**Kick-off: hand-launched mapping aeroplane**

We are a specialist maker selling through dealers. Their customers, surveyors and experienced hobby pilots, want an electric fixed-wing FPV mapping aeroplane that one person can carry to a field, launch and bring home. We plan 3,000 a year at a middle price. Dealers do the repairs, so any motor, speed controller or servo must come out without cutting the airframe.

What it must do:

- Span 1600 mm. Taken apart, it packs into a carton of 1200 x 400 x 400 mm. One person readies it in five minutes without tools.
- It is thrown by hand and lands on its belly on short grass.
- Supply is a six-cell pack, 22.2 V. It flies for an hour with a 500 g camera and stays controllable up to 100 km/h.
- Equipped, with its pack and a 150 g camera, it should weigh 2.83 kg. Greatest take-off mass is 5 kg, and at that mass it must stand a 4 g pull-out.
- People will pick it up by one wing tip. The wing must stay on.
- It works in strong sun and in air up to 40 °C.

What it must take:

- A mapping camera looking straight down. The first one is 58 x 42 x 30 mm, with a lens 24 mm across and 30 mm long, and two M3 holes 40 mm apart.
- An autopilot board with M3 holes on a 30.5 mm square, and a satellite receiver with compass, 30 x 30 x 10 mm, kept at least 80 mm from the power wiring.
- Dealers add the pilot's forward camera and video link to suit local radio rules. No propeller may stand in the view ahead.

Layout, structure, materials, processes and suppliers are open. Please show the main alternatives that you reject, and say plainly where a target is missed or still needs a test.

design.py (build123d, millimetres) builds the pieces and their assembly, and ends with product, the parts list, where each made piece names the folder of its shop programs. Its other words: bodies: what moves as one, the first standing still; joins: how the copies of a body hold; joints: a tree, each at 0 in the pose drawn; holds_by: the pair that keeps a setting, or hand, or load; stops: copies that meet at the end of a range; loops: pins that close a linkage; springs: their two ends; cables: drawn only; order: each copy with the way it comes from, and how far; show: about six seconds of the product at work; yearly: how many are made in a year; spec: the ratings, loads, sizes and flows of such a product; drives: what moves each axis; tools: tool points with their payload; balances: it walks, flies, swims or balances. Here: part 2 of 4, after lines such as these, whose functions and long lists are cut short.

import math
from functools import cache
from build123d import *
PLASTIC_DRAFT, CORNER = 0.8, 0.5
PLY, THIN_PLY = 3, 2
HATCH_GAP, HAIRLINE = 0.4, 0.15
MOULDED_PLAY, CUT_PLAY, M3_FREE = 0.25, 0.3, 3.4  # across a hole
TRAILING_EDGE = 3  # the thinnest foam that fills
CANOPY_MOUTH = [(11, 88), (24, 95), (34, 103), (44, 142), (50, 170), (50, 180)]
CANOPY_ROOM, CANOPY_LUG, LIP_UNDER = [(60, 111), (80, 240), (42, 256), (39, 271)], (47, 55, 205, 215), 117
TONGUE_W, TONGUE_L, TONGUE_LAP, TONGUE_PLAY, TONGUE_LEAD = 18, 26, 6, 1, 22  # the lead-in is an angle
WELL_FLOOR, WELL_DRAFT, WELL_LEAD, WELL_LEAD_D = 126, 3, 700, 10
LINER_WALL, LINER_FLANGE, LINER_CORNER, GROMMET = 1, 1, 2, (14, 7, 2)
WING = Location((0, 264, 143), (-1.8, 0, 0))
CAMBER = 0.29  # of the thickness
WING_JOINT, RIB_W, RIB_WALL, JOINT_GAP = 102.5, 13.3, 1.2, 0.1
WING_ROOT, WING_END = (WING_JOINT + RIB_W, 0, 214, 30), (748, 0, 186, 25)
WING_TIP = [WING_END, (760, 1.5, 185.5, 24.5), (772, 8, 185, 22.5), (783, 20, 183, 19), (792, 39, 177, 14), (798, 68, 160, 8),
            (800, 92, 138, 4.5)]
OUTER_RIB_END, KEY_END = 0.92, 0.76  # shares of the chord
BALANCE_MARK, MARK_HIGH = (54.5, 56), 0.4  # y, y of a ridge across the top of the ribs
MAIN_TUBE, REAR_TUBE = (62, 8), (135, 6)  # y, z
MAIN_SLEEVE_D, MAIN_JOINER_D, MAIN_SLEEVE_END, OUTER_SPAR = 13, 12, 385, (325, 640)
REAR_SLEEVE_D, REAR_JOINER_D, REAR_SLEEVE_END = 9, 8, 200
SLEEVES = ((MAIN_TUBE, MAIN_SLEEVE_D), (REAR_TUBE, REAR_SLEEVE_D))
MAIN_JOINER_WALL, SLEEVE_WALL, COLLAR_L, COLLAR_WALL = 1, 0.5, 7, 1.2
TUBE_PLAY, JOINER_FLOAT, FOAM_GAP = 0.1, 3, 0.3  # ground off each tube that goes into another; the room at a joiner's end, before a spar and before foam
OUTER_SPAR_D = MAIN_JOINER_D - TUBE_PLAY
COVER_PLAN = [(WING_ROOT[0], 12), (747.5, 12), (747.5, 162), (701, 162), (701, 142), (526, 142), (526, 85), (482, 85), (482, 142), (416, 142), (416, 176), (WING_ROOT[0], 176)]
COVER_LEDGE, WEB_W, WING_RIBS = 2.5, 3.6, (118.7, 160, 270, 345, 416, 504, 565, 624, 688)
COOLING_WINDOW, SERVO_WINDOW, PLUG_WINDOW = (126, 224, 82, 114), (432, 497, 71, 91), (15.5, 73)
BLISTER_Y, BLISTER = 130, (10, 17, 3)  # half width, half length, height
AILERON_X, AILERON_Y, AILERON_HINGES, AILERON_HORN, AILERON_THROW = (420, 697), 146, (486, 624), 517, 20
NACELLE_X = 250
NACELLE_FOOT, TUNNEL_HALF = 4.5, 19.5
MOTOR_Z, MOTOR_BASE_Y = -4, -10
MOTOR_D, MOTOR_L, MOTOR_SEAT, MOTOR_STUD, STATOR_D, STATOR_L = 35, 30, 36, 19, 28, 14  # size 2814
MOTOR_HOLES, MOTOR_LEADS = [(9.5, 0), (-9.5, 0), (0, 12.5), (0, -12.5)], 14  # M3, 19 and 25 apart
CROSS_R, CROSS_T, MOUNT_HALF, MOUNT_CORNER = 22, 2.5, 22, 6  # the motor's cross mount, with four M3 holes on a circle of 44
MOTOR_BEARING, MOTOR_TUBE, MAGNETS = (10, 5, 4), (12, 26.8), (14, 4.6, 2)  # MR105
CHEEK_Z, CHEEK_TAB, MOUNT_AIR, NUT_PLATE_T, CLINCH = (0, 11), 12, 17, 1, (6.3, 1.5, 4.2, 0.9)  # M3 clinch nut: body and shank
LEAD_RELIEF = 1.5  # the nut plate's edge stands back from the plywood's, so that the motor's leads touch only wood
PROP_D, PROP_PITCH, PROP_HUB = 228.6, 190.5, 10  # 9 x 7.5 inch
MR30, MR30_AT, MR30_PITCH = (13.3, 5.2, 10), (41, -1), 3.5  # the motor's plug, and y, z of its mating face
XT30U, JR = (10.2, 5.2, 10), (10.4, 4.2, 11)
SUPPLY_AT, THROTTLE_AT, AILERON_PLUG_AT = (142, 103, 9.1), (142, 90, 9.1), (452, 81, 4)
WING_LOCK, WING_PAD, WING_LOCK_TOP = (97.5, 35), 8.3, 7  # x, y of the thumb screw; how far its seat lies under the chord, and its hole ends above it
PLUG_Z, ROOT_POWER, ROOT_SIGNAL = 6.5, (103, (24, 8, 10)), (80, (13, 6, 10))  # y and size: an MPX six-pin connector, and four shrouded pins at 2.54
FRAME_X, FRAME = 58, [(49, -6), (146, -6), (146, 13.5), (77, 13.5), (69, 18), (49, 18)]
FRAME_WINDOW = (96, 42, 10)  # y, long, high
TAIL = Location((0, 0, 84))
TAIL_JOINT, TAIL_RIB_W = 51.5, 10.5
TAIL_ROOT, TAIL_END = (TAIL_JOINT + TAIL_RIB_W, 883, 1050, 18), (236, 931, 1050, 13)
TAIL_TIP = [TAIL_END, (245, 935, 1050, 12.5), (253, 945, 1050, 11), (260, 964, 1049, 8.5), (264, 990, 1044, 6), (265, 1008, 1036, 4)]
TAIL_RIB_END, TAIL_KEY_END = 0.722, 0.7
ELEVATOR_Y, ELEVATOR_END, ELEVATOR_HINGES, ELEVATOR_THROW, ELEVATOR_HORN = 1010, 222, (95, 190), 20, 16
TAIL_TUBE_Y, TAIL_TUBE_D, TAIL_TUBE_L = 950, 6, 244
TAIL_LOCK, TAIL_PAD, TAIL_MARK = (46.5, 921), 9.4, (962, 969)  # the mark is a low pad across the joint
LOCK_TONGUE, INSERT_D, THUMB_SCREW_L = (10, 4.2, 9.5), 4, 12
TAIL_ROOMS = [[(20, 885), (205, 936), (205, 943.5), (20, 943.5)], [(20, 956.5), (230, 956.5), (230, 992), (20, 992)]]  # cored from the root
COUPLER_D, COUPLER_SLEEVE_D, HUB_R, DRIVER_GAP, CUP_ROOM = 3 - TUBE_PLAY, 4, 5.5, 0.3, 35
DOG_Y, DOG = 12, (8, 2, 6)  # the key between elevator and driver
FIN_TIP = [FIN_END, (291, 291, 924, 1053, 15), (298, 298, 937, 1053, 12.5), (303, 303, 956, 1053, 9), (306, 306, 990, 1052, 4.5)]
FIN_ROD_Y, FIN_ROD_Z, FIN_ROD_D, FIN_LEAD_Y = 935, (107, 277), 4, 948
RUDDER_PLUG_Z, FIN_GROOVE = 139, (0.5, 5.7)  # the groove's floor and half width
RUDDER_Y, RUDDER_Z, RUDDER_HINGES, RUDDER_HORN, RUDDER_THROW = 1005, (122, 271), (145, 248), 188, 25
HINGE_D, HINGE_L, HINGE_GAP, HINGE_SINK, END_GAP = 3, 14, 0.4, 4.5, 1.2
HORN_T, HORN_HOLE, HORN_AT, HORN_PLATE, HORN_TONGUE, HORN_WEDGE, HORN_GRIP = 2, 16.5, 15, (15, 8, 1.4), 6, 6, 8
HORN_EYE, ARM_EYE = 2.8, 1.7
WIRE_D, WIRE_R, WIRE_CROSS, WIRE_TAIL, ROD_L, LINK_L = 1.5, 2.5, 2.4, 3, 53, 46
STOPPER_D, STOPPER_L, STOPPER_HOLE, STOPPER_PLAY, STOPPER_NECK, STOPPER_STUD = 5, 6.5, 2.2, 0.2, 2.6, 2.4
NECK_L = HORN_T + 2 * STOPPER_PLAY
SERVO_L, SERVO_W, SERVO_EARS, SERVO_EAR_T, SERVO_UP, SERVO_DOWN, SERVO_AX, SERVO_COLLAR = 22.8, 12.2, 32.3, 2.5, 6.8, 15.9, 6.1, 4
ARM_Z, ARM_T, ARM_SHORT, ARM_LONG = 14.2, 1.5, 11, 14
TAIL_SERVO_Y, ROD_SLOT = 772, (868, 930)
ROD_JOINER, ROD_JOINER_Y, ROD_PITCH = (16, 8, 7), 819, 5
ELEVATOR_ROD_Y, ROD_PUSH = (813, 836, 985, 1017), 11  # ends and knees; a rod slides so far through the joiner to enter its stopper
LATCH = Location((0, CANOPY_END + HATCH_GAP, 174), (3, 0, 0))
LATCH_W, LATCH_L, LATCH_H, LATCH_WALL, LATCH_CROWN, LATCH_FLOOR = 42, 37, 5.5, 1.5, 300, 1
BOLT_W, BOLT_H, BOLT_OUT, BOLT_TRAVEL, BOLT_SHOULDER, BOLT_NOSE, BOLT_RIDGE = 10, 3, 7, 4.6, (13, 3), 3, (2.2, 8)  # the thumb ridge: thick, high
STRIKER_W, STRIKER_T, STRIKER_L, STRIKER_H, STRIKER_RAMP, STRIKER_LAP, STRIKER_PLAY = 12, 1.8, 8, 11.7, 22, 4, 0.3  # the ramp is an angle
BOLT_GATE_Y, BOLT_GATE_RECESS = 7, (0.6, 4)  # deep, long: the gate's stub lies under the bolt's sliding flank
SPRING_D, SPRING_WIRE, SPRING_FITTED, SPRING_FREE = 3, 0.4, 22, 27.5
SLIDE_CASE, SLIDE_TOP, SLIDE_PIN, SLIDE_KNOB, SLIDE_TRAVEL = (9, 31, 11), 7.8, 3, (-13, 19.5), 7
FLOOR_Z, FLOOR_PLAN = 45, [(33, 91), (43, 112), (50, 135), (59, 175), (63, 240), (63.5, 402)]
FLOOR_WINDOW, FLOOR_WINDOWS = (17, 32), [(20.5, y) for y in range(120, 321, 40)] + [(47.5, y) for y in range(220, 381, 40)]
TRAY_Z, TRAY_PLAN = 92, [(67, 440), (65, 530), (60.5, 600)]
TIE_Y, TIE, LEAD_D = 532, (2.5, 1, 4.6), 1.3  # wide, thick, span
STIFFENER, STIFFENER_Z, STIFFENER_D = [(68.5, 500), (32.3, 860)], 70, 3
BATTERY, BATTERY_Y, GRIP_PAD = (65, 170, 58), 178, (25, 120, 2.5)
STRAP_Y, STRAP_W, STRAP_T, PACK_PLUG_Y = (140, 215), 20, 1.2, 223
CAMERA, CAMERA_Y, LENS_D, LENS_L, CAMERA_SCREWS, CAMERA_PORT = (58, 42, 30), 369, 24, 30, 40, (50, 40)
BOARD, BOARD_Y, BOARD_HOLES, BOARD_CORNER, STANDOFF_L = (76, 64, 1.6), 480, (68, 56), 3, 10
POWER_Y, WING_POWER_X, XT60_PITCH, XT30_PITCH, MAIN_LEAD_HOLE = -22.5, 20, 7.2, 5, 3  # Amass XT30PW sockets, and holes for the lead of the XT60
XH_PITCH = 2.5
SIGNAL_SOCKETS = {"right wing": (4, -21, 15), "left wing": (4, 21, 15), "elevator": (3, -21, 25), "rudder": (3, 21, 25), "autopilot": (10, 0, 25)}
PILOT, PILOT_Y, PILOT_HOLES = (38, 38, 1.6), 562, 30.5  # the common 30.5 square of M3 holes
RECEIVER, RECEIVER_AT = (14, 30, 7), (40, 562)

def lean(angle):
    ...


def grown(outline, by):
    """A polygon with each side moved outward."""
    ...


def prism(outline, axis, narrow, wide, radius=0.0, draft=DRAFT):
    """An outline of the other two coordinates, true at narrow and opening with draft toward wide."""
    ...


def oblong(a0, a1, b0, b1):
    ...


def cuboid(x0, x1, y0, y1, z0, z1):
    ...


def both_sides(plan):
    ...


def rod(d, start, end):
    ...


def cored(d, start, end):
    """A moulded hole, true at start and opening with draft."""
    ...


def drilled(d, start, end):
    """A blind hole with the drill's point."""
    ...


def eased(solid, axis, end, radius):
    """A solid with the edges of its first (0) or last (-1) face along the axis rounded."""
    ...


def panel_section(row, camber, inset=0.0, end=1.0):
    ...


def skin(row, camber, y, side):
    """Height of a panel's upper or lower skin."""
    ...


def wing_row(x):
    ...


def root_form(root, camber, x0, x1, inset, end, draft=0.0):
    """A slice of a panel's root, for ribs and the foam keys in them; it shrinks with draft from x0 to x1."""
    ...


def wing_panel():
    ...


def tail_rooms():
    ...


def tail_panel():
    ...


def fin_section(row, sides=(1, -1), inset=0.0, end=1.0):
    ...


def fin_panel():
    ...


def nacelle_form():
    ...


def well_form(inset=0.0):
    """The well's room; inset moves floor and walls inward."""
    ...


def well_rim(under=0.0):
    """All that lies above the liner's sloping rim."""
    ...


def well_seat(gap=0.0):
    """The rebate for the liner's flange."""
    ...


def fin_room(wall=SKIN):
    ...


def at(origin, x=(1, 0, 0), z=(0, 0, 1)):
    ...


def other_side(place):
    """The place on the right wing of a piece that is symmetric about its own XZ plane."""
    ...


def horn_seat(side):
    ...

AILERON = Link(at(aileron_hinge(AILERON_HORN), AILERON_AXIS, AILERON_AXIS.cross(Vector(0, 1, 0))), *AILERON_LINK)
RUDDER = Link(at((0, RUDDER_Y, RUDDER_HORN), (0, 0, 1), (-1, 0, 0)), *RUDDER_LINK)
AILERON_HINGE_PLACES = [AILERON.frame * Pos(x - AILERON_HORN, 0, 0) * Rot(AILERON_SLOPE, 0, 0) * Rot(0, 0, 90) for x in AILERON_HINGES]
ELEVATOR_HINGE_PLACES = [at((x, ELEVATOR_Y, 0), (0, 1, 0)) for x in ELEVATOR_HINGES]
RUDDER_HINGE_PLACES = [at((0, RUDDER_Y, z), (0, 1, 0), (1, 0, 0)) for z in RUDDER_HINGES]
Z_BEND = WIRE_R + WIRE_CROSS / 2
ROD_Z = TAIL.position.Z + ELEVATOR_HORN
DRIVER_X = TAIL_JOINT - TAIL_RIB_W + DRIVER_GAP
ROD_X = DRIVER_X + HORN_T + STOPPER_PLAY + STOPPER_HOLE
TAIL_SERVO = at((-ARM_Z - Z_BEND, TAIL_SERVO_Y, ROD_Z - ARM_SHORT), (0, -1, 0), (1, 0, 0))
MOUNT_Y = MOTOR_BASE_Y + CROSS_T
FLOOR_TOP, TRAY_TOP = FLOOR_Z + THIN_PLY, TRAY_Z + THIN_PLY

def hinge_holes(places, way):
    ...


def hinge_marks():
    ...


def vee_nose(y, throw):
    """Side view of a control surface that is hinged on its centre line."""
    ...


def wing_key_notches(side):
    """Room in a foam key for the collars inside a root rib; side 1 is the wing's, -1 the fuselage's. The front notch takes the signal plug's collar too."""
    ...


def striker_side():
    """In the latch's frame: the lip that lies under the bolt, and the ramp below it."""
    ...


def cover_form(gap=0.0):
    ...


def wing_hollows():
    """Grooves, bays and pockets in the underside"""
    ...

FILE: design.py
def blister():
    wide, long, high = BLISTER
    top = skin(wing_row(NACELLE_X), CAMBER, BLISTER_Y, 1)
    drop = (wide ** 2 + high ** 2) / (2 * high)
    with BuildPart() as dome:
        with BuildSketch():
            Ellipse(drop, long * drop / wide)
            split(bisect_by=Plane.YZ)
        revolve(axis=Axis.Y)
        add(cuboid(-40, 40, -60, 60, drop - high - 3, 40), mode=Mode.INTERSECT)
    return dome.part.moved(Location((NACELLE_X, BLISTER_Y, top), (-7.5, 0, 0)) * Pos(0, 0, high - drop))


@cache
def make_left_wing(holes=True):
    shoulder = WING_ROOT[0]
    key = root_form(WING_ROOT, CAMBER, shoulder + 0.5, WING_JOINT + JOINT_GAP + RIB_WALL + 0.2, RIB_WALL + 0.05, KEY_END, PLASTIC_DRAFT)
    key = key.cut(*wing_key_notches(1))
    with BuildPart() as wing:
        add(wing_panel())
        add(Solid.make_loft([panel_section(row, CAMBER) for row in WING_TIP]))
        add(cuboid(95, shoulder, -5, OUTER_RIB_END * WING_ROOT[2] + 0.5, -20, 40), mode=Mode.SUBTRACT)
        add([*key.solids(), blister()])
        for hollow in (*wing_hollows(), *hinge_marks(), *(hinge_holes(AILERON_HINGE_PLACES, -1) if holes else ())):
            add(hollow, mode=Mode.SUBTRACT)
    return wing.part


def cover_windows():
    half, rear = PLUG_WINDOW
    return [prism(plan, "z", 5, -15, 5, 3) for plan in (oblong(*COOLING_WINDOW), oblong(*SERVO_WINDOW), oblong(NACELLE_X - half, NACELLE_X + half, 0, rear))]


@cache
def make_left_spar_cover():
    """Stringers reach up to the spars."""
    root = WING_ROOT[0] + 6
    stringers = [(MAIN_TUBE, MAIN_SLEEVE_D, root, MAIN_SLEEVE_END), (MAIN_TUBE, OUTER_SPAR_D, MAIN_SLEEVE_END + 2, OUTER_SPAR[1] - 1),
                 (REAR_TUBE, REAR_SLEEVE_D, root, REAR_SLEEVE_END - 3)]
    with BuildPart() as cover:
        add(cover_form(HAIRLINE))
        add([prism(oblong(x0, x1, y - WEB_W / 2, y + WEB_W / 2), "z", z - d / 2, -8) for (y, z), d, x0, x1 in stringers])
        add(wing_panel(), mode=Mode.INTERSECT)
        add(cover_windows(), mode=Mode.SUBTRACT)
    return cover.part


def aileron_blank():
    x0, x1 = (x - AILERON_HORN for x in AILERON_X)
    return prism(vee_nose(0, AILERON_THROW), "x", x0 + END_GAP, x1 - END_GAP, draft=0).moved(AILERON.frame)


@cache
def make_left_aileron(holes=True):
    with BuildPart() as aileron:
        add(wing_panel())
        add(aileron_blank(), mode=Mode.INTERSECT)
        for hollow in (*hinge_marks(), *AILERON.horn_pockets(), *(hinge_holes(AILERON_HINGE_PLACES, 1) if holes else ())):
            add(hollow, mode=Mode.SUBTRACT)
    return aileron.part


def nacelle_tunnels():
    """Round the motor, and wider from the motor plate on."""
    def tunnel(half, front, radius):
        x0, x1, roof = NACELLE_X - half, NACELLE_X + half, MOTOR_Z + half
        return prism([(x0 - 0.5, -20), (x0, roof), (x1, roof), (x1 + 0.5, -20)], "y", front, 40, radius, draft=0)

    return [tunnel(TUNNEL_HALF, -50, 0), tunnel(MOUNT_HALF + 0.1, MOUNT_Y - 0.1, MOUNT_CORNER)]


@cache
def make_left_nacelle():
    with BuildPart() as nacelle:
        add(nacelle_form())
        add(wing_panel(), mode=Mode.SUBTRACT)
        add(nacelle_tunnels(), mode=Mode.SUBTRACT)
    return nacelle.part


def mirrored(piece):
    with BuildPart() as right:
        add(mirror(piece, Plane.YZ, mode=Mode.PRIVATE))
    return right.part


@cache
def make_right_wing(holes=True):
    return mirrored(make_left_wing(holes))


@cache
def make_right_spar_cover():
    return mirrored(make_left_spar_cover())


@cache
def make_right_aileron(holes=True):
    return mirrored(make_left_aileron(holes))


@cache
def make_right_nacelle():
    return mirrored(make_left_nacelle())


def stabiliser_holes():
    return [drilled(TAIL_TUBE_D + 0.1, (TAIL_JOINT, TAIL_TUBE_Y, 0), (TAIL_TUBE_L / 2 + 0.5, TAIL_TUBE_Y, 0)), *hinge_holes(ELEVATOR_HINGE_PLACES, -1)]


@cache
def make_stabiliser(holes=True):
    """The section is symmetric, so one moulding serves both sides."""
    key = root_form(TAIL_ROOT, 0, TAIL_ROOT[0] + 0.5, TAIL_JOINT + JOINT_GAP + RIB_WALL + 0.2, RIB_WALL + 0.15, TAIL_KEY_END, PLASTIC_DRAFT)
    with BuildPart() as stabiliser:
        add(tail_panel())
        add(Solid.make_loft([panel_section(row, 0) for row in TAIL_TIP]))
        add(cuboid(40, ELEVATOR_END, ELEVATOR_Y - HINGE_GAP, 1100, -20, 20), mode=Mode.SUBTRACT)
        add(key.cut(*(prism(plan, "z", -15, 15, draft=0) for plan in TAIL_ROOMS)).solids())
        add(tail_rooms(), mode=Mode.SUBTRACT)
        if holes:
            add(stabiliser_holes(), mode=Mode.SUBTRACT)
    return stabiliser.part


@cache
def make_elevator(holes=True):
    root = TAIL_ROOT[0] + DRIVER_GAP
    with BuildPart() as elevator:
        add(tail_panel())
        add(prism(vee_nose(ELEVATOR_Y, ELEVATOR_THROW), "x", root, ELEVATOR_END - END_GAP, draft=0), mode=Mode.INTERSECT)
        add(prism([(ELEVATOR_Y + y, z) for y, z in ((3, 3.75), (20, 2.05), (20, -2.05), (3, -3.75))], "x", TAIL_JOINT + 1.7, root + 0.5, draft=PLASTIC_DRAFT))
        if holes:
            add(hinge_holes(ELEVATOR_HINGE_PLACES, 1), mode=Mode.SUBTRACT)
    return elevator.part


def fin_hollows():
    """The rudder servo's pocket and the groove for its lead and plug, on the left face"""
    floor, half = FIN_GROOVE
    return [*RUDDER.servo_pockets(), prism(oblong(FIN_LEAD_Y - half, FIN_LEAD_Y + half, 100, RUDDER_HORN - ARM_Z - 8), "x", floor, 20)]


def fin_rod_place():
    return Pos(0, FIN_ROD_Y, FIN_ROD_Z[0])


@cache
def make_fin(holes=True):
    with BuildPart() as fin:
        add(fin_panel())
        add(Solid.make_loft([fin_section(row) for row in FIN_TIP]))
        add(cuboid(-20, 20, RUDDER_Y - HINGE_GAP, 1100, *RUDDER_Z), mode=Mode.SUBTRACT)
        for hollow in (fin_room(), *fin_hollows(), make_fin_rod().moved(fin_rod_place()), *(hinge_holes(RUDDER_HINGE_PLACES, -1) if holes else ())):
            add(hollow, mode=Mode.SUBTRACT)
    return fin.part


@cache
def make_rudder(holes=True):
    nose = [(x, y) for y, x in vee_nose(RUDDER_Y, RUDDER_THROW)]
    with BuildPart() as rudder:
        add(fin_panel())
        add(prism(nose, "z", RUDDER_Z[0] + END_GAP, RUDDER_Z[1] - END_GAP, draft=0), mode=Mode.INTERSECT)
        for hollow in (*RUDDER.horn_pockets(), *(hinge_holes(RUDDER_HINGE_PLACES, 1) if holes else ())):
            add(hollow, mode=Mode.SUBTRACT)
    return rudder.part


# ---------------------------------------------------------------- plastic mouldings
def tongue_outline(y):
    wide, high, _ = LOCK_TONGUE
    return oblong(y - wide / 2, y + wide / 2, -high / 2, high / 2)


def lock_tongue(joint, y):
    """A panel's tongue, which stands inboard from the joint's face and takes a brass insert"""
    with BuildPart() as tongue:
        add(prism(tongue_outline(y), "x", joint - LOCK_TONGUE[2], joint, draft=PLASTIC_DRAFT))
        chamfer(tongue.edges().group_by(Axis.X)[0], 0.6)
    return tongue.part


def lock_socket(joint, y):
    return prism(grown(tongue_outline(y), MOULDED_PLAY / 2), "x", joint - LOCK_TONGUE[2] - 1, joint + 1, draft=PLASTIC_DRAFT)


def lock_housing(joint, rim, y, pad, ways):
    """The thumb screw clamps the tongue in a socket, which two webs prop against the seat for its head. ways: the sides that have a seat."""
    front, mouth, high = joint - JOINT_GAP, joint - LOCK_TONGUE[2], pad - 1
    span = (-high, high if 1 in ways else 0)
    return [prism(grown(tongue_outline(y), RIB_WALL + MOULDED_PLAY), "x", mouth, front, draft=PLASTIC_DRAFT),
            *(prism(oblong(y - 4.5, y + 4.5, way * (pad - 1.3), way * (pad - 0.1)), "x", front, rim, draft=0.55) for way in ways),
            *(prism(oblong(y + way * 2.1, y + way * 3.3, *span), "x", mouth, front, draft=PLASTIC_DRAFT) for way in (1, -1))]


def rib_mark(root, camber, span, joint, rim, way=1):
    """A low ridge across a rib's upper (1) or lower (-1) face."""
    side = [(y, skin(root, camber, y, way) + way * high) for ys, high in ((span, MARK_HIGH - 0.2), (span[::-1], -0.6)) for y in ys]
    return prism(side, "x", joint, rim, draft=PLASTIC_DRAFT)


def wing_rib(side, end, holes):
    """A cup that is glued over the foam key; side 1 is the wing's, -1 the fuselage's."""
    joint, rim = WING_JOINT + side * JOINT_GAP, WING_JOINT + side * RIB_W
    floor, collar = joint + side * RIB_WALL, WING_JOINT + side * COLLAR_L
    with BuildPart() as rib:  # its inside
        add([root_form(WING_ROOT, CAMBER, rim, joint, 0, end, PLASTIC_DRAFT), rib_mark(WING_ROOT, CAMBER, BALANCE_MARK, joint, rim)])
        room = root_form(WING_ROOT, CAMBER, rim + side, floor, RIB_WALL, min(end - RIB_WALL / WING_ROOT[2], 0.985), PLASTIC_DRAFT)
        add(eased(room, Axis.X, -(side < 0), CORNER), mode=Mode.SUBTRACT)
        for tube, d in SLEEVES:
            with BuildSketch(Plane((floor, *tube), z_dir=(side, 0, 0))):
                Circle((d + MOULDED_PLAY) / 2 + COLLAR_WALL)
            extrude(amount=abs(collar - floor), taper=PLASTIC_DRAFT)
            add(cored(d + MOULDED_PLAY, (joint, *tube), (rim, *tube)), mode=Mode.SUBTRACT)
            add(Solid.make_cone(d / 2 + 0.6, d / 2, 0.6, Plane((joint, *tube), z_dir=(side, 0, 0))), mode=Mode.SUBTRACT)
        for y, (wide, high, _) in (ROOT_POWER, ROOT_SIGNAL):
            window = oblong(y - wide / 2, y + wide / 2, PLUG_Z - high / 2, PLUG_Z + high / 2)
            add(prism(grown(window, COLLAR_WALL + 0.1), "x", collar, floor, draft=PLASTIC_DRAFT))
            add(prism(grown(window, MOULDED_PLAY / 2), "x", joint, rim, draft=PLASTIC_DRAFT), mode=Mode.SUBTRACT)
        if side > 0:
            add(lock_tongue(joint, WING_LOCK[1]))
        else:
            add(lock_housing(WING_JOINT, rim, WING_LOCK[1], WING_PAD, (-1,)))
            add(lock_socket(WING_JOINT, WING_LOCK[1]), mode=Mode.SUBTRACT)
        if holes:
            add(rod(INSERT_D if side > 0 else M3_FREE, (*WING_LOCK, -15), (*WING_LOCK, WING_LOCK_TOP)), mode=Mode.SUBTRACT)
    return rib.part


@cache
def make_left_wing_rib(holes=True):
    return wing_rib(1, OUTER_RIB_END, holes)


@cache
def make_left_root_rib(holes=True):
    return wing_rib(-1, 1, holes)


@cache
def make_right_wing_rib(holes=True):
    return mirrored(make_left_wing_rib(holes))


@cache
def make_right_root_rib(holes=True):
    return mirrored(make_left_root_rib(holes))


def tail_cup(side):
    joint, rim = TAIL_JOINT + side * JOINT_GAP, TAIL_JOINT + side * TAIL_RIB_W
    chord = TAIL_ROOT[2] - TAIL_ROOT[1]
    with BuildPart() as rib:
        add([root_form(TAIL_ROOT, 0, rim, joint, 0, TAIL_RIB_END, PLASTIC_DRAFT), *(rib_mark(TAIL_ROOT, 0, TAIL_MARK, joint, rim, way) for way in (1, -1))])
        room = root_form(TAIL_ROOT, 0, rim + side, joint + side * RIB_WALL, RIB_WALL, TAIL_RIB_END - RIB_WALL / chord, PLASTIC_DRAFT)
        add(eased(room, Axis.X, -(side < 0), CORNER), mode=Mode.SUBTRACT)
        add(rod(TAIL_TUBE_D + MOULDED_PLAY, (joint - side, TAIL_TUBE_Y, 0), (rim, TAIL_TUBE_Y, 0)), mode=Mode.SUBTRACT)
    return rib.part


@cache
def make_tail_root_rib(holes=True):
    with BuildPart() as rib:
        add(tail_cup(-1))
        add(lock_housing(TAIL_JOINT, TAIL_JOINT - TAIL_RIB_W, TAIL_LOCK[1], TAIL_PAD, (1, -1)))
        add(lock_socket(TAIL_JOINT, TAIL_LOCK[1]), mode=Mode.SUBTRACT)
        if holes:
            add(rod(M3_FREE, (*TAIL_LOCK, -15), (*TAIL_LOCK, 15)), mode=Mode.SUBTRACT)
    return rib.part


@cache
def make_stabiliser_rib(holes=True):
    with BuildPart() as rib:
        add(tail_cup(1))
        add(lock_tongue(TAIL_JOINT + JOINT_GAP, TAIL_LOCK[1]))
        if holes:
            add(rod(INSERT_D, (*TAIL_LOCK, -15), (*TAIL_LOCK, 15)), mode=Mode.SUBTRACT)
    return rib.part


def elevator_end(x0, x1, inset, long):
    """The elevator's root section with a round nose, shrinking from x0 to x1."""
    chord, ends = TAIL_ROOT[2] - ELEVATOR_Y, []
    slope = (HUB_R - TRAILING_EDGE / 2) / chord
    for x, less in ((x0, inset), (x1, inset + abs(x1 - x0) * lean(PLASTIC_DRAFT))):
        r, back = HUB_R - less, long - less + inset
        points = [Vector(x, ELEVATOR_Y + y, z) for y, z in ((0, r), (back, r - slope * back), (back, slope * back - r), (0, -r))]
        ends.append(Wire([Edge.make_three_point_arc(points[-1], (x, ELEVATOR_Y - r, 0), points[0]), *(Edge.make_line(a, b) for a, b in zip(points, points[1:]))]))
    return Solid.make_loft(ends, ruled=True)


def dog_outline():
    return oblong(ELEVATOR_Y + DOG_Y - DOG[0] / 2, ELEVATOR_Y + DOG_Y + DOG[0] / 2, -DOG[1] / 2, DOG[1] / 2)


def elevator_cup(rim, joint):
    side = math.copysign(1, rim - joint)
    with BuildPart() as cup:
        add(elevator_end(rim, joint, 0, TAIL_ROOT[2] - ELEVATOR_Y))
        add(eased(elevator_end(rim + side, joint + side * RIB_WALL, RIB_WALL, CUP_ROOM), Axis.X, -(side < 0), CORNER), mode=Mode.SUBTRACT)
    return cup.part


@cache
def make_elevator_cap():
    joint = TAIL_JOINT + JOINT_GAP
    with BuildPart() as cap:
        add(elevator_cup(TAIL_ROOT[0] - DRIVER_GAP, joint))
        add(prism(grown(dog_outline(), -0.12), "x", joint - DOG[2], joint, draft=PLASTIC_DRAFT))
        chamfer(cap.edges().group_by(Axis.X)[0], 0.4)
    return cap.part


@cache
def make_left_elevator_driver():
    joint = TAIL_JOINT - JOINT_GAP
    with BuildPart() as driver:
        add(elevator_cup(DRIVER_X, joint))
        with BuildSketch(Plane.YZ.offset(DRIVER_X)):  # horn
            with Locations((ELEVATOR_Y, 0)):
                Polygon((-2.6, HUB_R - 1), (9, HUB_R - 1.6), (2.8, ELEVATOR_HORN + 1), (-3, ELEVATOR_HORN), align=None)
                with Locations((0, ELEVATOR_HORN)):
                    Circle(3.1)
                    Circle(HORN_EYE / 2, mode=Mode.SUBTRACT)
        extrude(amount=HORN_T)
        with BuildSketch(Plane((joint - RIB_WALL, ELEVATOR_Y, 0), z_dir=(-1, 0, 0))):  # hub for the coupler
            Circle(COUPLER_D / 2 + 1.3)
        extrude(amount=joint - RIB_WALL - DRIVER_X, taper=PLASTIC_DRAFT)
        add(rod(COUPLER_D + 0.2, (DRIVER_X - 1, ELEVATOR_Y, 0), (joint - RIB_WALL, ELEVATOR_Y, 0)), mode=Mode.SUBTRACT)
        add(prism(dog_outline(), "x", joint, joint - 3, draft=PLASTIC_DRAFT), mode=Mode.SUBTRACT)
    return driver.part


@cache
def make_right_elevator_driver():
    return mirrored(make_left_elevator_driver())


@cache
def make_horn():
    """The blade passes through the foam, between its foot and the backing plate."""
    long, wide, thick = HORN_PLATE
    foot, top = -HORN_GRIP / 2 - thick / 2, HORN_GRIP / 2 + thick - 0.4
    with BuildPart() as horn:
        with BuildSketch(Plane.XZ):
            Polygon((-HORN_TONGUE / 2, top), (-HORN_TONGUE / 2, foot), (-long / 2 + 1, foot - 0.6), (-HORN_AT - 2.3, -HORN_HOLE + 1.8), (-HORN_AT + 1.5, -HORN_HOLE - 2.5),
                    (long / 2 - 1, foot + 0.6), (HORN_TONGUE / 2, foot), (HORN_TONGUE / 2, top), align=None)
            with Locations((-HORN_AT, -HORN_HOLE)):
                Circle(3)
                Circle(HORN_EYE / 2, mode=Mode.SUBTRACT)
        extrude(amount=HORN_T / 2, both=True)
        with Locations(horn_seat(-1)):
            Box(long, wide, thick, align=(Align.CENTER, Align.CENTER, Align.MAX))
    return horn.part


@cache
def make_backing_plate():
    long, wide, thick = HORN_PLATE
    with BuildPart() as plate:
        with BuildSketch():
            RectangleRounded(long, wide, 2)
            with Locations((0.35, 0)):
                Rectangle(HORN_TONGUE + 0.9, HORN_T + MOULDED_PLAY, mode=Mode.SUBTRACT)
        extrude(amount=thick)
    return plate.part


def latch_rooms():
    ceiling, wide, half = -LATCH_H + BOLT_H + 0.3, BOLT_SHOULDER[0] / 2 + 0.15, LATCH_W / 2 - LATCH_WALL
    end = LATCH_WALL + BOLT_SHOULDER[1] + SPRING_FITTED
    plans = [(-wide, wide, LATCH_WALL, end), (-wide, wide, end + 1.2, LATCH_L - LATCH_WALL), (wide + 1.2, half, LATCH_WALL, LATCH_L - LATCH_WALL),
             (-half, -wide - 1.2, LATCH_WALL, LATCH_L - LATCH_WALL), (-BOLT_W / 2 - 0.15, BOLT_W / 2 + 0.15, -2, 3)]
    rooms = [prism(oblong(*plan), "z", ceiling, -LATCH_H - 1, CORNER * (0 < k < 4), PLASTIC_DRAFT) for k, plan in enumerate(plans)]
    return [rooms[0], *(eased(room, Axis.Z, -1, 0.8 * CORNER) for room in rooms[1:4]), rooms[4]]


@cache
def make_latch_housing():
    with BuildPart() as housing:
        with BuildSketch(Plane.XY.offset(-LATCH_H)):
            RectangleRounded(LATCH_W, LATCH_L, 2, align=(Align.CENTER, Align.MIN))
        extrude(amount=LATCH_H + 1, taper=PLASTIC_DRAFT)
        with Locations(Location((0, 0, -LATCH_CROWN), (90, 0, 0))):
            Cylinder(LATCH_CROWN, 4 * LATCH_L, mode=Mode.INTERSECT)
        add(latch_rooms(), mode=Mode.SUBTRACT)
    return housing.part


@cache
def make_latch_bolt():
    """The legs flank the spring and stop on the housing's cross rib; a fingertip, or the striker's ramp, pushes the ridge aft."""
    half, deep = BOLT_SHOULDER[0] / 2, BOLT_SHOULDER[1]
    seat, end, leg = LATCH_WALL + deep, LATCH_WALL + deep + SPRING_FITTED - BOLT_TRAVEL, SPRING_D / 2 + 0.3
    with BuildPart() as bolt:
        with BuildSketch():
            Polygon(*both_sides([(BOLT_W / 2, -BOLT_OUT), (BOLT_W / 2, LATCH_WALL), (half, LATCH_WALL), (half, end), (leg, end), (leg, seat)]), align=None)
            fillet(vertices().group_by(Axis.Y)[0], BOLT_NOSE)
            with Locations((half, BOLT_GATE_Y)):
                Rectangle(2 * BOLT_GATE_RECESS[0], BOLT_GATE_RECESS[1], mode=Mode.SUBTRACT)
        extrude(amount=BOLT_H)
        with BuildSketch(Plane.XY.offset(BOLT_H)):
            with Locations((0, -BOLT_OUT)):
                RectangleRounded(BOLT_W, 2 * BOLT_OUT, BOLT_NOSE, align=(Align.CENTER, Align.MIN))
                Rectangle(BOLT_W, BOLT_RIDGE[0], align=(Align.CENTER, Align.MIN), mode=Mode.INTERSECT)
        extrude(amount=BOLT_RIDGE[1] - BOLT_H, taper=PLASTIC_DRAFT)
    return bolt.part


@cache
def make_striker():
    """Glued round the canopy's rear edge; its ramp pushes the bolt back as the canopy comes down."""
    with BuildPart() as striker:
        add([prism(striker_side(), "x", 0, way * STRIKER_W / 2, draft=-0.6) for way in (1, -1)])
    return striker.part


def well_room():
    return eased(well_form(LINER_WALL), Axis.Z, 0, LINER_CORNER)


@cache
def make_well_liner():
    with BuildPart() as liner:
        add([eased(well_form(), Axis.Z, 0, LINER_CORNER + LINER_WALL), well_seat()])
        add([well_rim(), well_room()], mode=Mode.SUBTRACT)
        add(rod(WELL_LEAD_D, (0, WELL_LEAD, WELL_FLOOR - 1), (0, WELL_LEAD, WELL_FLOOR + 3)), mode=Mode.SUBTRACT)
    return liner.part


# ---------------------------------------------------------------- plywood, sheet and wire
def plate(outline, thick):
    with BuildPart() as sheet:
        extrude(outline, amount=thick, dir=(0, 0, 1))
    return sheet.part


def square(pitch_x, pitch_y, y=0.0):
    return [(a * pitch_x / 2, y + b * pitch_y / 2) for a in (1, -1) for b in (1, -1)]


@cache
def make_floor():
    with BuildSketch() as outline:
        Polygon(*both_sides(FLOOR_PLAN), align=None)
        with Locations(*[(way * (BATTERY[0] / 2 + 1.4), y) for way in (1, -1) for y in STRAP_Y]):
            SlotOverall(STRAP_W + 5, 3.2, rotation=90, mode=Mode.SUBTRACT)
        with Locations(*[(way * x, y) for way in (1, -1) for x, y in FLOOR_WINDOWS]):
            RectangleRounded(*FLOOR_WINDOW, 6, mode=Mode.SUBTRACT)
        with Locations((0, CAMERA_Y)):
            Circle(LENS_D / 2 + 1, mode=Mode.SUBTRACT)
            with GridLocations(CAMERA_SCREWS, 1, 2, 1):
                Circle(1.7, mode=Mode.SUBTRACT)
    return plate(outline.sketch, THIN_PLY)


TIES = [(SIGNAL_SOCKETS[name][1], TIE_Y) for name in ("elevator", "rudder")]
STANDOFFS = square(*BOARD_HOLES, BOARD_Y) + square(PILOT_HOLES, PILOT_HOLES, PILOT_Y)


@cache
def make_tray():
    with BuildSketch() as outline:
        Polygon(*both_sides(TRAY_PLAN), align=None)
        with Locations(*STANDOFFS):
            Circle(1.7, mode=Mode.SUBTRACT)
        with Locations(*TIES):
            with GridLocations(TIE[2] + TIE[1], 1, 2, 1):
                Circle(TIE[0] / 2 + 0.5, mode=Mode.SUBTRACT)
        with Locations((0, BOARD_Y + 6)):
            RectangleRounded(52, 76, 8, mode=Mode.SUBTRACT)
            with GridLocations(100, 1, 2, 1):
                RectangleRounded(18, 76, 8, mode=Mode.SUBTRACT)
        with Locations((0, PILOT_Y)):
            RectangleRounded(18, 52, 8, mode=Mode.SUBTRACT)
        with Locations((-RECEIVER_AT[0], RECEIVER_AT[1])):
            RectangleRounded(22, 52, 8, mode=Mode.SUBTRACT)
    return plate(outline.sketch, THIN_PLY)


@cache
def make_frame():
    """Carries the joiner sleeves; the wing's leads pass through its window."""
    with BuildSketch() as outline:
        Polygon(*FRAME, align=None)
        for tube, d in SLEEVES:
            with Locations(tube):
                Circle((d + CUT_PLAY) / 2, mode=Mode.SUBTRACT)
        with Locations((FRAME_WINDOW[0], PLUG_Z - 1.5)):
            RectangleRounded(*FRAME_WINDOW[1:], 2, mode=Mode.SUBTRACT)
    return plate(outline.sketch, PLY)


def mount_plate(thick, hole, relief=0.0):
    """Notched for the cheeks' tabs and the motor's leads, and open in the middle for cooling air."""
    with BuildSketch() as outline:
        RectangleRounded(2 * MOUNT_HALF, 2 * MOUNT_HALF, MOUNT_CORNER)
        with GridLocations(2 * MOUNT_HALF, 1, 2, 1):
            Rectangle(2 * PLY, CHEEK_TAB + CUT_PLAY, mode=Mode.SUBTRACT)
        with Locations((0, -MOUNT_HALF)):
            RectangleRounded(MR30[0] + 2 * relief, 2 * (MOUNT_HALF - MOTOR_LEADS + 2 + relief), 3 + relief, mode=Mode.SUBTRACT)
        Circle(MOUNT_AIR / 2, mode=Mode.SUBTRACT)
        with PolarLocations(CROSS_R, 4, 45, rotate=False):
            Circle(hole / 2, mode=Mode.SUBTRACT)
    return plate(outline.sketch, thick)


@cache
def make_motor_plate():
    return mount_plate(PLY, M3_FREE)


@cache
def make_nut_plate():
    """Behind the motor plate, on the cheeks' tabs. It spreads the screws' pull over the wood and holds their clinch nuts, so the motor comes off from the front."""
    return mount_plate(NUT_PLATE_T, CLINCH[2], LEAD_RELIEF)


@cache
def make_cheek():
    """Runs from the motor plate back to the spar."""
    back, spar, cover = MOUNT_Y + PLY + NUT_PLATE_T, MAIN_TUBE[0] - MAIN_SLEEVE_D / 2, COVER_PLAN[0][1] - CUT_PLAY
    tab, (low, high) = (MOTOR_Z - CHEEK_TAB / 2, MOTOR_Z + CHEEK_TAB / 2), CHEEK_Z
    with BuildSketch() as outline:
        Polygon((MOUNT_Y, tab[0]), (back, tab[0]), (back, MOTOR_Z - MOUNT_HALF + MOUNT_CORNER), (cover, -6), (cover, low), (spar, low),
                (spar, high), (back, high), (back, tab[1]), (MOUNT_Y, tab[1]), align=None)
    return plate(outline.sketch, PLY)


@cache
def make_tongue():
    with BuildSketch() as outline:
        Rectangle(TONGUE_W, TONGUE_L, align=(Align.CENTER, Align.MIN))
        fillet(vertices().group_by(Axis.Y)[0], 5)
    return plate(outline.sketch, THIN_PLY)


@cache
def make_latch_floor():
    with BuildSketch() as outline:
        RectangleRounded(LATCH_W, LATCH_L, 2, align=(Align.CENTER, Align.MIN))
    return plate(outline.sketch, LATCH_FLOOR)


def bent_wire(corners):
    with BuildPart() as wire:
        with BuildLine() as path:
            FilletPolyline(*corners, radius=WIRE_R)
        with BuildSketch(Plane(corners[0], z_dir=Vector(corners[1]) - Vector(corners[0]))):
            Circle(WIRE_D / 2)
        sweep(path=path.wires()[0])
    return wire.part

PUSHROD = [(-WIRE_R - WIRE_TAIL, 0, -Z_BEND), (0, 0, -Z_BEND), (0, 0, Z_BEND), (ROD_L, 0, Z_BEND)]
ELEVATOR_ROD = [(x, y, 0) for x, y in zip((ROD_PITCH, ROD_PITCH, ROD_X, ROD_X), ELEVATOR_ROD_Y)]


@cache
def make_pushrod():
    return bent_wire(PUSHROD)


@cache
def make_elevator_rod():
    """From the joiner on the servo's pushrod to one horn; turned over, it serves the other."""
    return bent_wire(ELEVATOR_ROD)


def make_latch_spring():
    return tube(SPRING_D, SPRING_D - 2 * SPRING_WIRE, SPRING_FITTED)


@cache
def make_power_board():
    with BuildSketch() as outline:
        RectangleRounded(*BOARD[:2], BOARD_CORNER)
        with Locations(*square(*BOARD_HOLES)):
            Circle(1.6, mode=Mode.SUBTRACT)
        for x, pitch, pin in ((0, XT60_PITCH, MAIN_LEAD_HOLE), (WING_POWER_X, XT30_PITCH, 1.9), (-WING_POWER_X, XT30_PITCH, 1.9)):
            with Locations((x + pitch / 2, POWER_Y), (x - pitch / 2, POWER_Y)):
                Circle(pin / 2, mode=Mode.SUBTRACT)
    return plate(outline.sketch, BOARD[2])


STANDING = (Align.CENTER, Align.CENTER, Align.MIN)
HANGING = (Align.CENTER, Align.CENTER, Align.MAX)


@cache
def tube(outer, bore, length):
    with BuildPart() as part:
        Cylinder(outer / 2, length, align=STANDING)
        if bore:
            Hole(bore / 2)
    return part.part


def sleeve(d, length):
    return tube(d, d - 2 * SLEEVE_WALL, length)


@cache
def joiner(d, length, wall=SLEEVE_WALL, play=TUBE_PLAY):
    with BuildPart() as part:
        add(tube(d - play, d - 2 * wall, length))
        chamfer(part.edges().filter_by(GeomType.CIRCLE).group_by(SortBy.RADIUS)[-1], 0.4 * wall)
    return part.part


def make_fin_rod():
    return tube(FIN_ROD_D, 0, FIN_ROD_Z[1] - FIN_ROD_Z[0])


@cache
def case(size, radius=2.0):
    with BuildPart() as part:
        Box(*size, align=STANDING)
        fillet(part.edges().filter_by(Axis.Z), radius)
    return part.part


@cache
def pan_screw(d, length, head, high):
    with BuildPart() as screw:
        Cylinder(head / 2, high, align=STANDING)
        fillet(screw.edges().group_by(Axis.Z)[-1], high / 2)
        Cylinder(d / 2, length, align=HANGING)
        with Locations((0, 0, high)):
            Box(0.9 * d, 0.22 * d, 0.6 * high, align=HANGING, mode=Mode.SUBTRACT)
            Box(0.22 * d, 0.9 * d, 0.6 * high, align=HANGING, mode=Mode.SUBTRACT)
    return screw.part


@cache
def make_motor_screw():
    with BuildPart() as screw:
        Cone(1.5, 3.36, 1.86, align=HANGING)
        Cylinder(1.5, 6, align=HANGING)
        with BuildSketch():
            RegularPolygon(1, 6, major_radius=False)
        extrude(amount=-1.1, mode=Mode.SUBTRACT)
    return screw.part


@cache
def nut(d, flats, high, collar=0.0):
    with BuildPart() as part:
        with BuildSketch():
            RegularPolygon(flats / 2, 6, major_radius=False)
        extrude(amount=high)
        if collar:
            Cylinder(flats / 2 - 0.3, high + collar, align=STANDING)
        Hole(d / 2)
    return part.part


@cache
def make_clinch_nut():
    body, high, shank, deep = CLINCH
    with BuildPart() as part:
        Cylinder(body / 2, high, align=STANDING)
        Cylinder(shank / 2, deep, align=HANGING)
        Hole(1.5)
    return part.part


@cache
def make_set_screw():
    with BuildPart() as screw:
        Cylinder(1.5, 4, align=HANGING)
        with BuildSketch():
            RegularPolygon(0.75, 6, major_radius=False)
        extrude(amount=-1.5, mode=Mode.SUBTRACT)
    return screw.part


@cache
def make_insert():
    with BuildPart() as insert:
        Cylinder(INSERT_D / 2, 4, align=HANGING)
        Hole(1.5)
    return insert.part


@cache
def make_thumb_screw():
    with BuildPart() as screw:
        Cylinder(4, 3.5, align=STANDING)
        with PolarLocations(4.2, 12):
            Cylinder(0.55, 3.5, align=STANDING, mode=Mode.SUBTRACT)
        Cylinder(1.5, THUMB_SCREW_L, align=HANGING)
    return screw.part


@cache
def make_stopper():
    """Its nut is done up against the neck, which swivels in the horn."""
    with BuildPart() as stopper:
        Cylinder(STOPPER_D / 2, STOPPER_L, align=STANDING)
        Cylinder(STOPPER_NECK / 2, NECK_L, align=HANGING)
        Cylinder(1, NECK_L + STOPPER_STUD, align=HANGING)
        with Locations((0, 0, STOPPER_HOLE)):
            Cylinder(1.5, STOPPER_L, align=STANDING, mode=Mode.SUBTRACT)
        with Locations(Location((0, 0, STOPPER_HOLE + 0.05), (0, 90, 0))):
            Cylinder(WIRE_D / 2 + 0.05, 2 * STOPPER_D, mode=Mode.SUBTRACT)
    return stopper.part


ROD_SEATS = (0, ROD_PITCH, -ROD_PITCH)


@cache
def make_rod_joiner():
    """Three wires side by side along y, each with a set screw from below."""
    with BuildPart() as block:
        with Locations((0, 0, -1)):
            Box(*ROD_JOINER)
        with Locations(*[(x, 0, 0) for x in ROD_SEATS]):
            Cylinder(1.5, ROD_JOINER[2], align=HANGING, mode=Mode.SUBTRACT)
            with Locations((0, 0, -0.05)):
                Cylinder(WIRE_D / 2 + 0.05, 2 * ROD_JOINER[1], rotation=(90, 0, 0), mode=Mode.SUBTRACT)
    return block.part


def hinge_leaf(way):
    r = HINGE_D / 2
    with BuildPart() as leaf:
        with BuildSketch():
            with BuildLine():
                Polyline((0, r), (way * (HINGE_L - 1.5), r), (way * HINGE_L, r - 0.7), (way * HINGE_L, 0), (-way * r, 0))
                RadiusArc((-way * r, 0), (0, r), way * r)
            make_face()
        revolve(axis=Axis.X)
    return leaf.part


@cache
def make_hinge_fork():
    with BuildPart() as leaf:
        add(hinge_leaf(-1))
        Box(HINGE_D + 0.6, 1.1, HINGE_D + 1, mode=Mode.SUBTRACT)
        Cylinder(0.4, 1.6, rotation=(90, 0, 0))
    return leaf.part


@cache
def make_hinge_tongue():
    with BuildPart() as leaf:
        add(hinge_leaf(1))
        with Locations((0, 1.5, 0), (0, -1.5, 0)):
            Box(HINGE_D + 0.6, 2, HINGE_D + 1, mode=Mode.SUBTRACT)
        Cylinder(0.43, 2, rotation=(90, 0, 0), mode=Mode.SUBTRACT)
    return leaf.part


@cache
def make_servo_case():
    middle = SERVO_AX - SERVO_L / 2
    with BuildPart() as servo:
        with Locations((middle, 0, -SERVO_DOWN)):
            Box(SERVO_L, SERVO_W, SERVO_UP + SERVO_DOWN, align=STANDING)
        fillet(servo.edges().filter_by(Axis.Z), 0.6)
        with BuildSketch():
            with Locations((middle, 0)):
                RectangleRounded(SERVO_EARS, SERVO_W, 1)
                with GridLocations(27.8, 1, 2, 1):
                    Circle(1, mode=Mode.SUBTRACT)
        extrude(amount=SERVO_EAR_T)
        with BuildSketch(Plane.XY.offset(SERVO_UP)):
            Circle(5.8)
            with Locations((-6.6, 0)):
                Circle(2.8)
        extrude(amount=SERVO_COLLAR)
        with Locations((0, 0, SERVO_UP + SERVO_COLLAR)):
            Hole(2.45, 4)
    return servo.part


@cache
def make_servo_output():
    """Splined shaft, arm and screw."""
    collar = SERVO_UP + SERVO_COLLAR
    with BuildPart() as output:
        with Locations((0, 0, collar - 3.9)):
            Cylinder(2.4, 5, align=STANDING)
        with Locations((0, 0, collar + 0.2)):
            Cylinder(3.5, ARM_Z + ARM_T / 2 - collar - 0.2, align=STANDING)
        with BuildSketch(Plane.XY.offset(ARM_Z - ARM_T / 2)):
            Polygon((0, -3), (ARM_LONG, -2.1), (ARM_LONG, 2.1), (0, 3), align=None)
            with Locations((ARM_LONG, 0)):
                Circle(2.1)
            with Locations((ARM_SHORT, 0), (ARM_LONG, 0)):
                Circle(ARM_EYE / 2, mode=Mode.SUBTRACT)
        extrude(amount=ARM_T)
        with Locations((0, 0, ARM_Z + ARM_T / 2)):
            Cylinder(1.8, 1, align=STANDING)
    return output.part


BEARING_Z = (0, MOTOR_TUBE[1] - MOTOR_BEARING[2])


@cache
def make_motor_bearing():
    outer, bore, wide = MOTOR_BEARING
    with BuildPart() as bearing:
        add(tube(outer, bore + 0.04, wide))
        with Locations((0, 0, 0), (0, 0, wide - 0.3)):  # shields
            add(tube(outer - 1.4, bore + 1.2, 0.3), mode=Mode.SUBTRACT)
    return bearing.part


@cache
def make_motor_base():
    with BuildPart() as base:
        with BuildSketch():
            Circle(MOTOR_D / 2 - 1)
            with PolarLocations(MOTOR_D / 2 - 2.5, 4, 45):
                Circle(6, mode=Mode.SUBTRACT)
            with Locations(*MOTOR_HOLES):
                Circle(1.5, mode=Mode.SUBTRACT)
        extrude(amount=4.5)
        Cylinder(MOTOR_TUBE[0] / 2, MOTOR_TUBE[1], align=STANDING)
        Hole(4)
        with Locations(*[(0, 0, z) for z in BEARING_Z]):
            Cylinder(MOTOR_BEARING[0] / 2, MOTOR_BEARING[2], align=STANDING, mode=Mode.SUBTRACT)
    return base.part


@cache
def make_cross_mount():
    """Its arms lie along the motor's holes."""
    with BuildPart() as cross:
        with BuildSketch(Plane.XY.offset(-CROSS_T)):
            with PolarLocations(0, 4):
                Polygon((0, -7.5), (CROSS_R, -3.3), (CROSS_R, 3.3), (0, 7.5), align=None)
            with PolarLocations(CROSS_R, 4):
                Circle(3.3)
                Circle(1.6, mode=Mode.SUBTRACT)
            Circle(4, mode=Mode.SUBTRACT)
        extrude(amount=CROSS_T)
        with Locations(*[Location((*hole, -CROSS_T), (180, 0, 0)) for hole in MOTOR_HOLES]):
            CounterSinkHole(1.6, 3.36, counter_sink_angle=90)
    return cross.part


@cache
def lead_connector(size, plug):
    """Half of a keyed pair in a lead; the mating face is z = 0."""
    wide, high, long = size
    with BuildPart() as half:
        Box(wide, high, long, align=STANDING)
        fillet(half.edges().filter_by(Axis.Z).group_by(Axis.X)[0], high / 2 - 0.6)
        Box(wide - 2.4, high - 1.6, 6, align=HANGING if plug else STANDING, mode=Mode.ADD if plug else Mode.SUBTRACT)
    return half.part


@cache
def make_motor_stator():
    with BuildPart() as stator:
        with Locations((0, 0, MOTOR_L / 2 + 1)):
            Cylinder(STATOR_D / 2, STATOR_L)
            Cylinder(STATOR_D / 2 - 1.2, STATOR_L + 6)
            Hole(MOTOR_TUBE[0] / 2)
            with PolarLocations(STATOR_D / 2 - 2, 12):
                Box(9, 1.2, MOTOR_L, mode=Mode.SUBTRACT)
    return stator.part


@cache
def make_motor_bell():
    count, wide, thick = MAGNETS
    shaft, ring, tip = MOTOR_BEARING[1] / 2, STATOR_D / 2 + 0.3 + thick, MOTOR_SEAT + MOTOR_STUD
    with BuildPart() as bell:
        with BuildSketch(Plane.XZ):
            Polygon((0, 0.5), (shaft, 0.5), (shaft, MOTOR_L - 3), (ring, MOTOR_L - 3), (ring, 5), (MOTOR_D / 2, 5), (MOTOR_D / 2, MOTOR_L - 2),
                    (MOTOR_D / 2 - 2, MOTOR_L), (8, MOTOR_L), (7, MOTOR_SEAT), (shaft, MOTOR_SEAT), (shaft, tip - 0.5), (shaft - 0.5, tip), (0, tip), align=None)
        revolve(axis=Axis.Z)
        with Locations((0, 0, MOTOR_L / 2 + 1)):
            with PolarLocations(ring - thick / 2 + 0.1, count):
                Box(thick + 0.2, wide, STATOR_L)
        with Locations((0, 0, MOTOR_L - 1.5)):
            with PolarLocations(11.4, 6):
                Cylinder(2.7, 3.2, mode=Mode.SUBTRACT)
    return bell.part


@cache
def make_propeller(hand):
    """hand 1 pulls toward +z when it turns right-handed about z."""
    sections = []
    for share, chord, thick in ((0.04, 9, 6), (0.13, 12, 4.6), (0.25, 17, 3.4), (0.42, 21, 2.5), (0.6, 20, 2), (0.78, 15.5, 1.5), (0.92, 10, 1), (1, 4, 0.6)):
        r = share * PROP_D / 2
        twist = min(math.degrees(math.atan(PROP_PITCH / (2 * math.pi * r))), 22 + 110 * share)
        plane = Plane((r, 0, PROP_HUB / 2), (0, 1, hand * lean(twist)), (1, 0, 0))
        edges = [plane.from_local_coords((way * chord / 2, 0)) for way in (1, -1)]
        sections.append(Wire([Edge.make_three_point_arc(edges[0], plane.from_local_coords((0, way * thick / 2)), edges[1]) for way in (1, -1)]))
    blade = Solid.make_loft(sections)
    with BuildPart() as propeller:
        Cylinder(8, PROP_HUB, align=STANDING)
        with PolarLocations(0, 2):
            add(blade)
        Hole(2.53)
    return propeller.part


@cache
def make_root_connector(size, male):
    """A keyed shell; the mating face is z = 0."""
    wide, high, long = size
    thick = high / 2 - 1.3
    nose = both_sides([(wide / 2 - 2, -thick), (wide / 2 - 2, 0.4 * thick), (wide / 2 - 4, thick)])
    with BuildPart() as half:
        Box(high, wide, long, align=STANDING)
        with BuildSketch():
            Polygon(*[(z, y) for y, z in grown(nose, 0 if male else 0.1)][::-1], align=None)
        extrude(amount=6, dir=(0, 0, -1 if male else 1), mode=Mode.ADD if male else Mode.SUBTRACT)
    return half.part


@cache
def make_power_connector(wide, high, plug):
    """An XT socket that lies flat with its pins at the origin, or the plug in it."""
    long = wide + 0.5
    with BuildPart() as half:
        with BuildSketch(Plane.XZ.offset(long - 3 if plug else -2)):
            Polygon(*both_sides([(wide / 2, 0), (wide / 2, 0.7 * high), (wide / 2 - 0.3 * high, high)]), align=None)
        extrude(amount=0.55 * long if plug else long - 1)
        with Locations((0, 3 - long, high / 2)):
            Box(wide - 4, 0.4 * long, high - 2.4, align=(Align.CENTER, Align.MIN, Align.CENTER), mode=Mode.ADD if plug else Mode.SUBTRACT)
    return half.part


@cache
def make_signal_connector(pins, plug):
    """A JST XH header, or the plug in it."""
    long = XH_PITCH * (pins - 1)
    with BuildPart() as half:
        if not plug:
            Box(long + 4.9, 5.75, 7, align=STANDING)
        with Locations((0, 0, 2)):
            Box(long + 3.2, 4.1, 7.8, align=STANDING, mode=Mode.ADD if plug else Mode.SUBTRACT)
    return half.part


def band(wide, thick, span, high):
    """A closed loop that stands on the underside of a plate, or of the leads below it."""
    with BuildPart() as loop:
        with BuildSketch(Plane.XZ):
            with Locations((0, high / 2)):
                RectangleRounded(span + 2 * thick, high + 2 * thick, thick)
                Rectangle(span, high, mode=Mode.SUBTRACT)
        extrude(amount=wide / 2, both=True)
    return loop.part


@cache
def make_strap():
    return band(STRAP_W, STRAP_T, BATTERY[0], THIN_PLY + GRIP_PAD[2] + BATTERY[2])


@cache
def make_cable_tie():
    with BuildPart() as tie:
        add(band(*TIE, THIN_PLY + LEAD_D))
        with Locations((TIE[2] / 2, 0, THIN_PLY + LEAD_D)):  # ratchet head
            Box(5, 4.7, 3.6, align=STANDING)
            with Locations((0, 0, TIE[1] + 1)):
                Box(6, TIE[0] + 0.2, TIE[1] + 0.2, mode=Mode.SUBTRACT)
    return tie.part


@cache
def make_grommet():
    outer, bore, flange = GROMMET
    with BuildPart() as grommet:
        with Locations((0, 0, flange / 2), (0, 0, -LINER_WALL - flange / 2)):
            Cylinder(outer / 2, flange)
        fillet(grommet.edges(), 0.4 * flange)
        Cylinder(WELL_LEAD_D / 2, LINER_WALL, align=HANGING)
        Hole(bore / 2)
    return grommet.part


@cache
def make_camera():
    with BuildPart() as camera:
        add(case(CAMERA, 4))
        Cylinder(LENS_D / 2, LENS_L, align=HANGING)
        with GridLocations(CAMERA_SCREWS, 1, 2, 1):
            Cylinder(1.5, 5, align=STANDING, mode=Mode.SUBTRACT)
    return camera.part


@cache
def make_autopilot():
    with BuildPart() as pilot:
        add(case(PILOT, 3))
        with Locations(*square(PILOT_HOLES, PILOT_HOLES)):
            Hole(1.6)
        with Locations((0, 0, PILOT[2])):
            Box(12, 12, 1.5, align=STANDING)  # processor
            with PolarLocations(16, 4):
                Box(6, 20, 4.5, align=STANDING)  # keyed sockets
    return pilot.part


@cache
def make_hatch_latch_case():
    wide, long, high = SLIDE_CASE
    with BuildPart() as latch:
        add(cuboid(-wide / 2, wide / 2, -long - 0.5, -0.5, SLIDE_TOP - high, SLIDE_TOP))
        fillet(latch.edges().filter_by(Axis.Y).group_by(Axis.Z)[-1], 1)
        add(rod(SLIDE_PIN + 0.1, (0, -long + 1, 0), (0, 1, 0)), mode=Mode.SUBTRACT)
        with BuildSketch():
            with Locations((0, SLIDE_KNOB[0] - SLIDE_TRAVEL / 2)):
                SlotCenterToCenter(SLIDE_TRAVEL, SLIDE_PIN + 0.04, rotation=90)
        extrude(amount=SLIDE_TOP, mode=Mode.SUBTRACT)
    return latch.part


@cache
def make_hatch_latch_bolt():
    with BuildPart() as bolt:
        add(rod(SLIDE_PIN, (0, SLIDE_KNOB[0] - 4, 0), (0, SLIDE_TRAVEL - 0.8, 0)))
        chamfer(bolt.edges().group_by(Axis.Y)[-1], 0.8)
        with Locations((0, SLIDE_KNOB[0], 0)):
            Cylinder(SLIDE_PIN / 2 - 0.02, SLIDE_KNOB[1], align=STANDING)
        fillet(bolt.edges().group_by(Axis.Z)[-1], 0.8)
    return bolt.part


# ---------------------------------------------------------------- places; of a pair, the first is the left one
def pair(place, frame=WING):
    return [frame * place, frame * other_side(place)]


def along_x(x, y, z):
    return at((x, y, z), (0, 0, 1), (1, 0, 0))


def upright(x):
    return WING * at((x, 0, 0), (0, 1, 0), (1, 0, 0))


def in_lead(size, x, y, pad):
    """A pair of plugs that lies along the span under a pad, with its socket inboard."""
    return pair(at((x, y, pad - size[1] / 2), (0, 1, 0), (1, 0, 0)))


def link_places(name):
    """Left aileron, right aileron, rudder."""
    return [*pair(getattr(AILERON, name)), getattr(RUDDER, name)]


UPSIDE_DOWN = Rot(180, 0, 0)
TAIL_SIDES = [TAIL, TAIL * Rot(0, 180, 0)]
MOTORS = [WING * at((way * NACELLE_X, MOTOR_BASE_Y, MOTOR_Z), (1, 0, 0), (0, -1, 0)) for way in (1, -1)]
MOTOR_FEET = [motor * Rot(0, 0, 45) for motor in MOTORS]
MOUNT_SCREWS = [motor * place for motor in MOTORS for place in PolarLocations(CROSS_R, 4, 45, rotate=False).local_locations]
MOTOR_PLUGS = [WING * at((way * NACELLE_X, *MR30_AT), (1, 0, 0), (0, -1, 0)) for way in (1, -1)]
SERVOS = [*link_places("servo"), TAIL_SERVO]
ARMS = [*link_places("arm"), TAIL_SERVO * Rot(0, 0, -90)]
RODS = [*link_places("rod"), at((-Z_BEND, TAIL_SERVO_Y, ROD_Z), (0, 1, 0), (1, 0, 0))]
HORNS = link_places("horn")
STOPPERS = [*link_places("stopper"), *pair(at((ROD_X - STOPPER_HOLE, ELEVATOR_Y, ROD_Z), (0, 1, 0), (1, 0, 0)), Location())]
ROD_BLOCK = Pos(0, ROD_JOINER_Y, ROD_Z)
SET_SCREWS = [place * Pos(0, 0, WIRE_D / 2 + 4) for place in (*(stopper * Pos(0, 0, STOPPER_HOLE) for stopper in STOPPERS), *(ROD_BLOCK * Pos(x, 0, 0) * UPSIDE_DOWN for x in ROD_SEATS))]
SUPPLY_PLUGS = in_lead(XT30U, *SUPPLY_AT)
LEAD_PLUGS = [*in_lead(JR, *THROTTLE_AT), *in_lead(JR, *AILERON_PLUG_AT), at((FIN_GROOVE[0] + JR[1] / 2, FIN_LEAD_Y, RUDDER_PLUG_Z), (0, 1, 0))]
INSERTS = [*(side * Pos(*TAIL_LOCK, 2) for side in TAIL_SIDES), *pair(Pos(*WING_LOCK, 2))]
THUMB_SCREWS = [*pair(Pos(*TAIL_LOCK, TAIL_PAD - 0.05), TAIL), *pair(Pos(*WING_LOCK, 0.05 - WING_PAD) * UPSIDE_DOWN)]
HINGES = [*(pair(place)[side] for side in (0, 1) for place in AILERON_HINGE_PLACES), *RUDDER_HINGE_PLACES,
          *(side * place for side in TAIL_SIDES for place in ELEVATOR_HINGE_PLACES)]
BATTERY_Z, BOARD_Z = FLOOR_TOP + GRIP_PAD[2], TRAY_TOP + STANDOFF_L
ON_BOARD = Pos(0, BOARD_Y, BOARD_Z + BOARD[2])
XT60, XT30 = (15.5, 8), (10.2, 5.2)
BATTERY_SOCKET = Pos(0, PACK_PLUG_Y, BATTERY_Z + BATTERY[2] + STRAP_T)
WING_SOCKETS = [ON_BOARD * Pos(way * WING_POWER_X, POWER_Y, 0) for way in (1, -1)]
BOARD_SCREWS = [*(Pos(*p, TRAY_Z) * UPSIDE_DOWN for p in STANDOFFS), *(Pos(*p, BOARD_Z + BOARD[2]) for p in STANDOFFS)]
SPAR_X = WING_JOINT + JOINT_GAP
CENTRE_L = 2 * (WING_JOINT - JOINT_GAP)
MAIN_JOINER_L, REAR_JOINER_L = 2 * (OUTER_SPAR[0] - JOINER_FLOAT), 2 * (REAR_SLEEVE_END - FOAM_GAP)
COUPLER_L, COUPLER_SLEEVE_L = 2 * (TAIL_JOINT - JOINT_GAP - RIB_WALL), 2 * (TAIL_JOINT - TAIL_RIB_W)
STIFFENER_RUN = Vector(STIFFENER[1]) - Vector(STIFFENER[0])
BOLT = LATCH * Pos(0, 0, -LATCH_H + 0.1)
SPRING_SEATS = [BOLT * at((0, LATCH_WALL + BOLT_SHOULDER[1] + y, BOLT_H / 2), (1, 0, 0), (0, 1, 0)) for y in (0, SPRING_FITTED)]
CANOPY_TONGUE = Pos(0, CANOPY_MOUTH[0][1] - TONGUE_LAP, LIP_UNDER - TONGUE_PLAY - THIN_PLY)
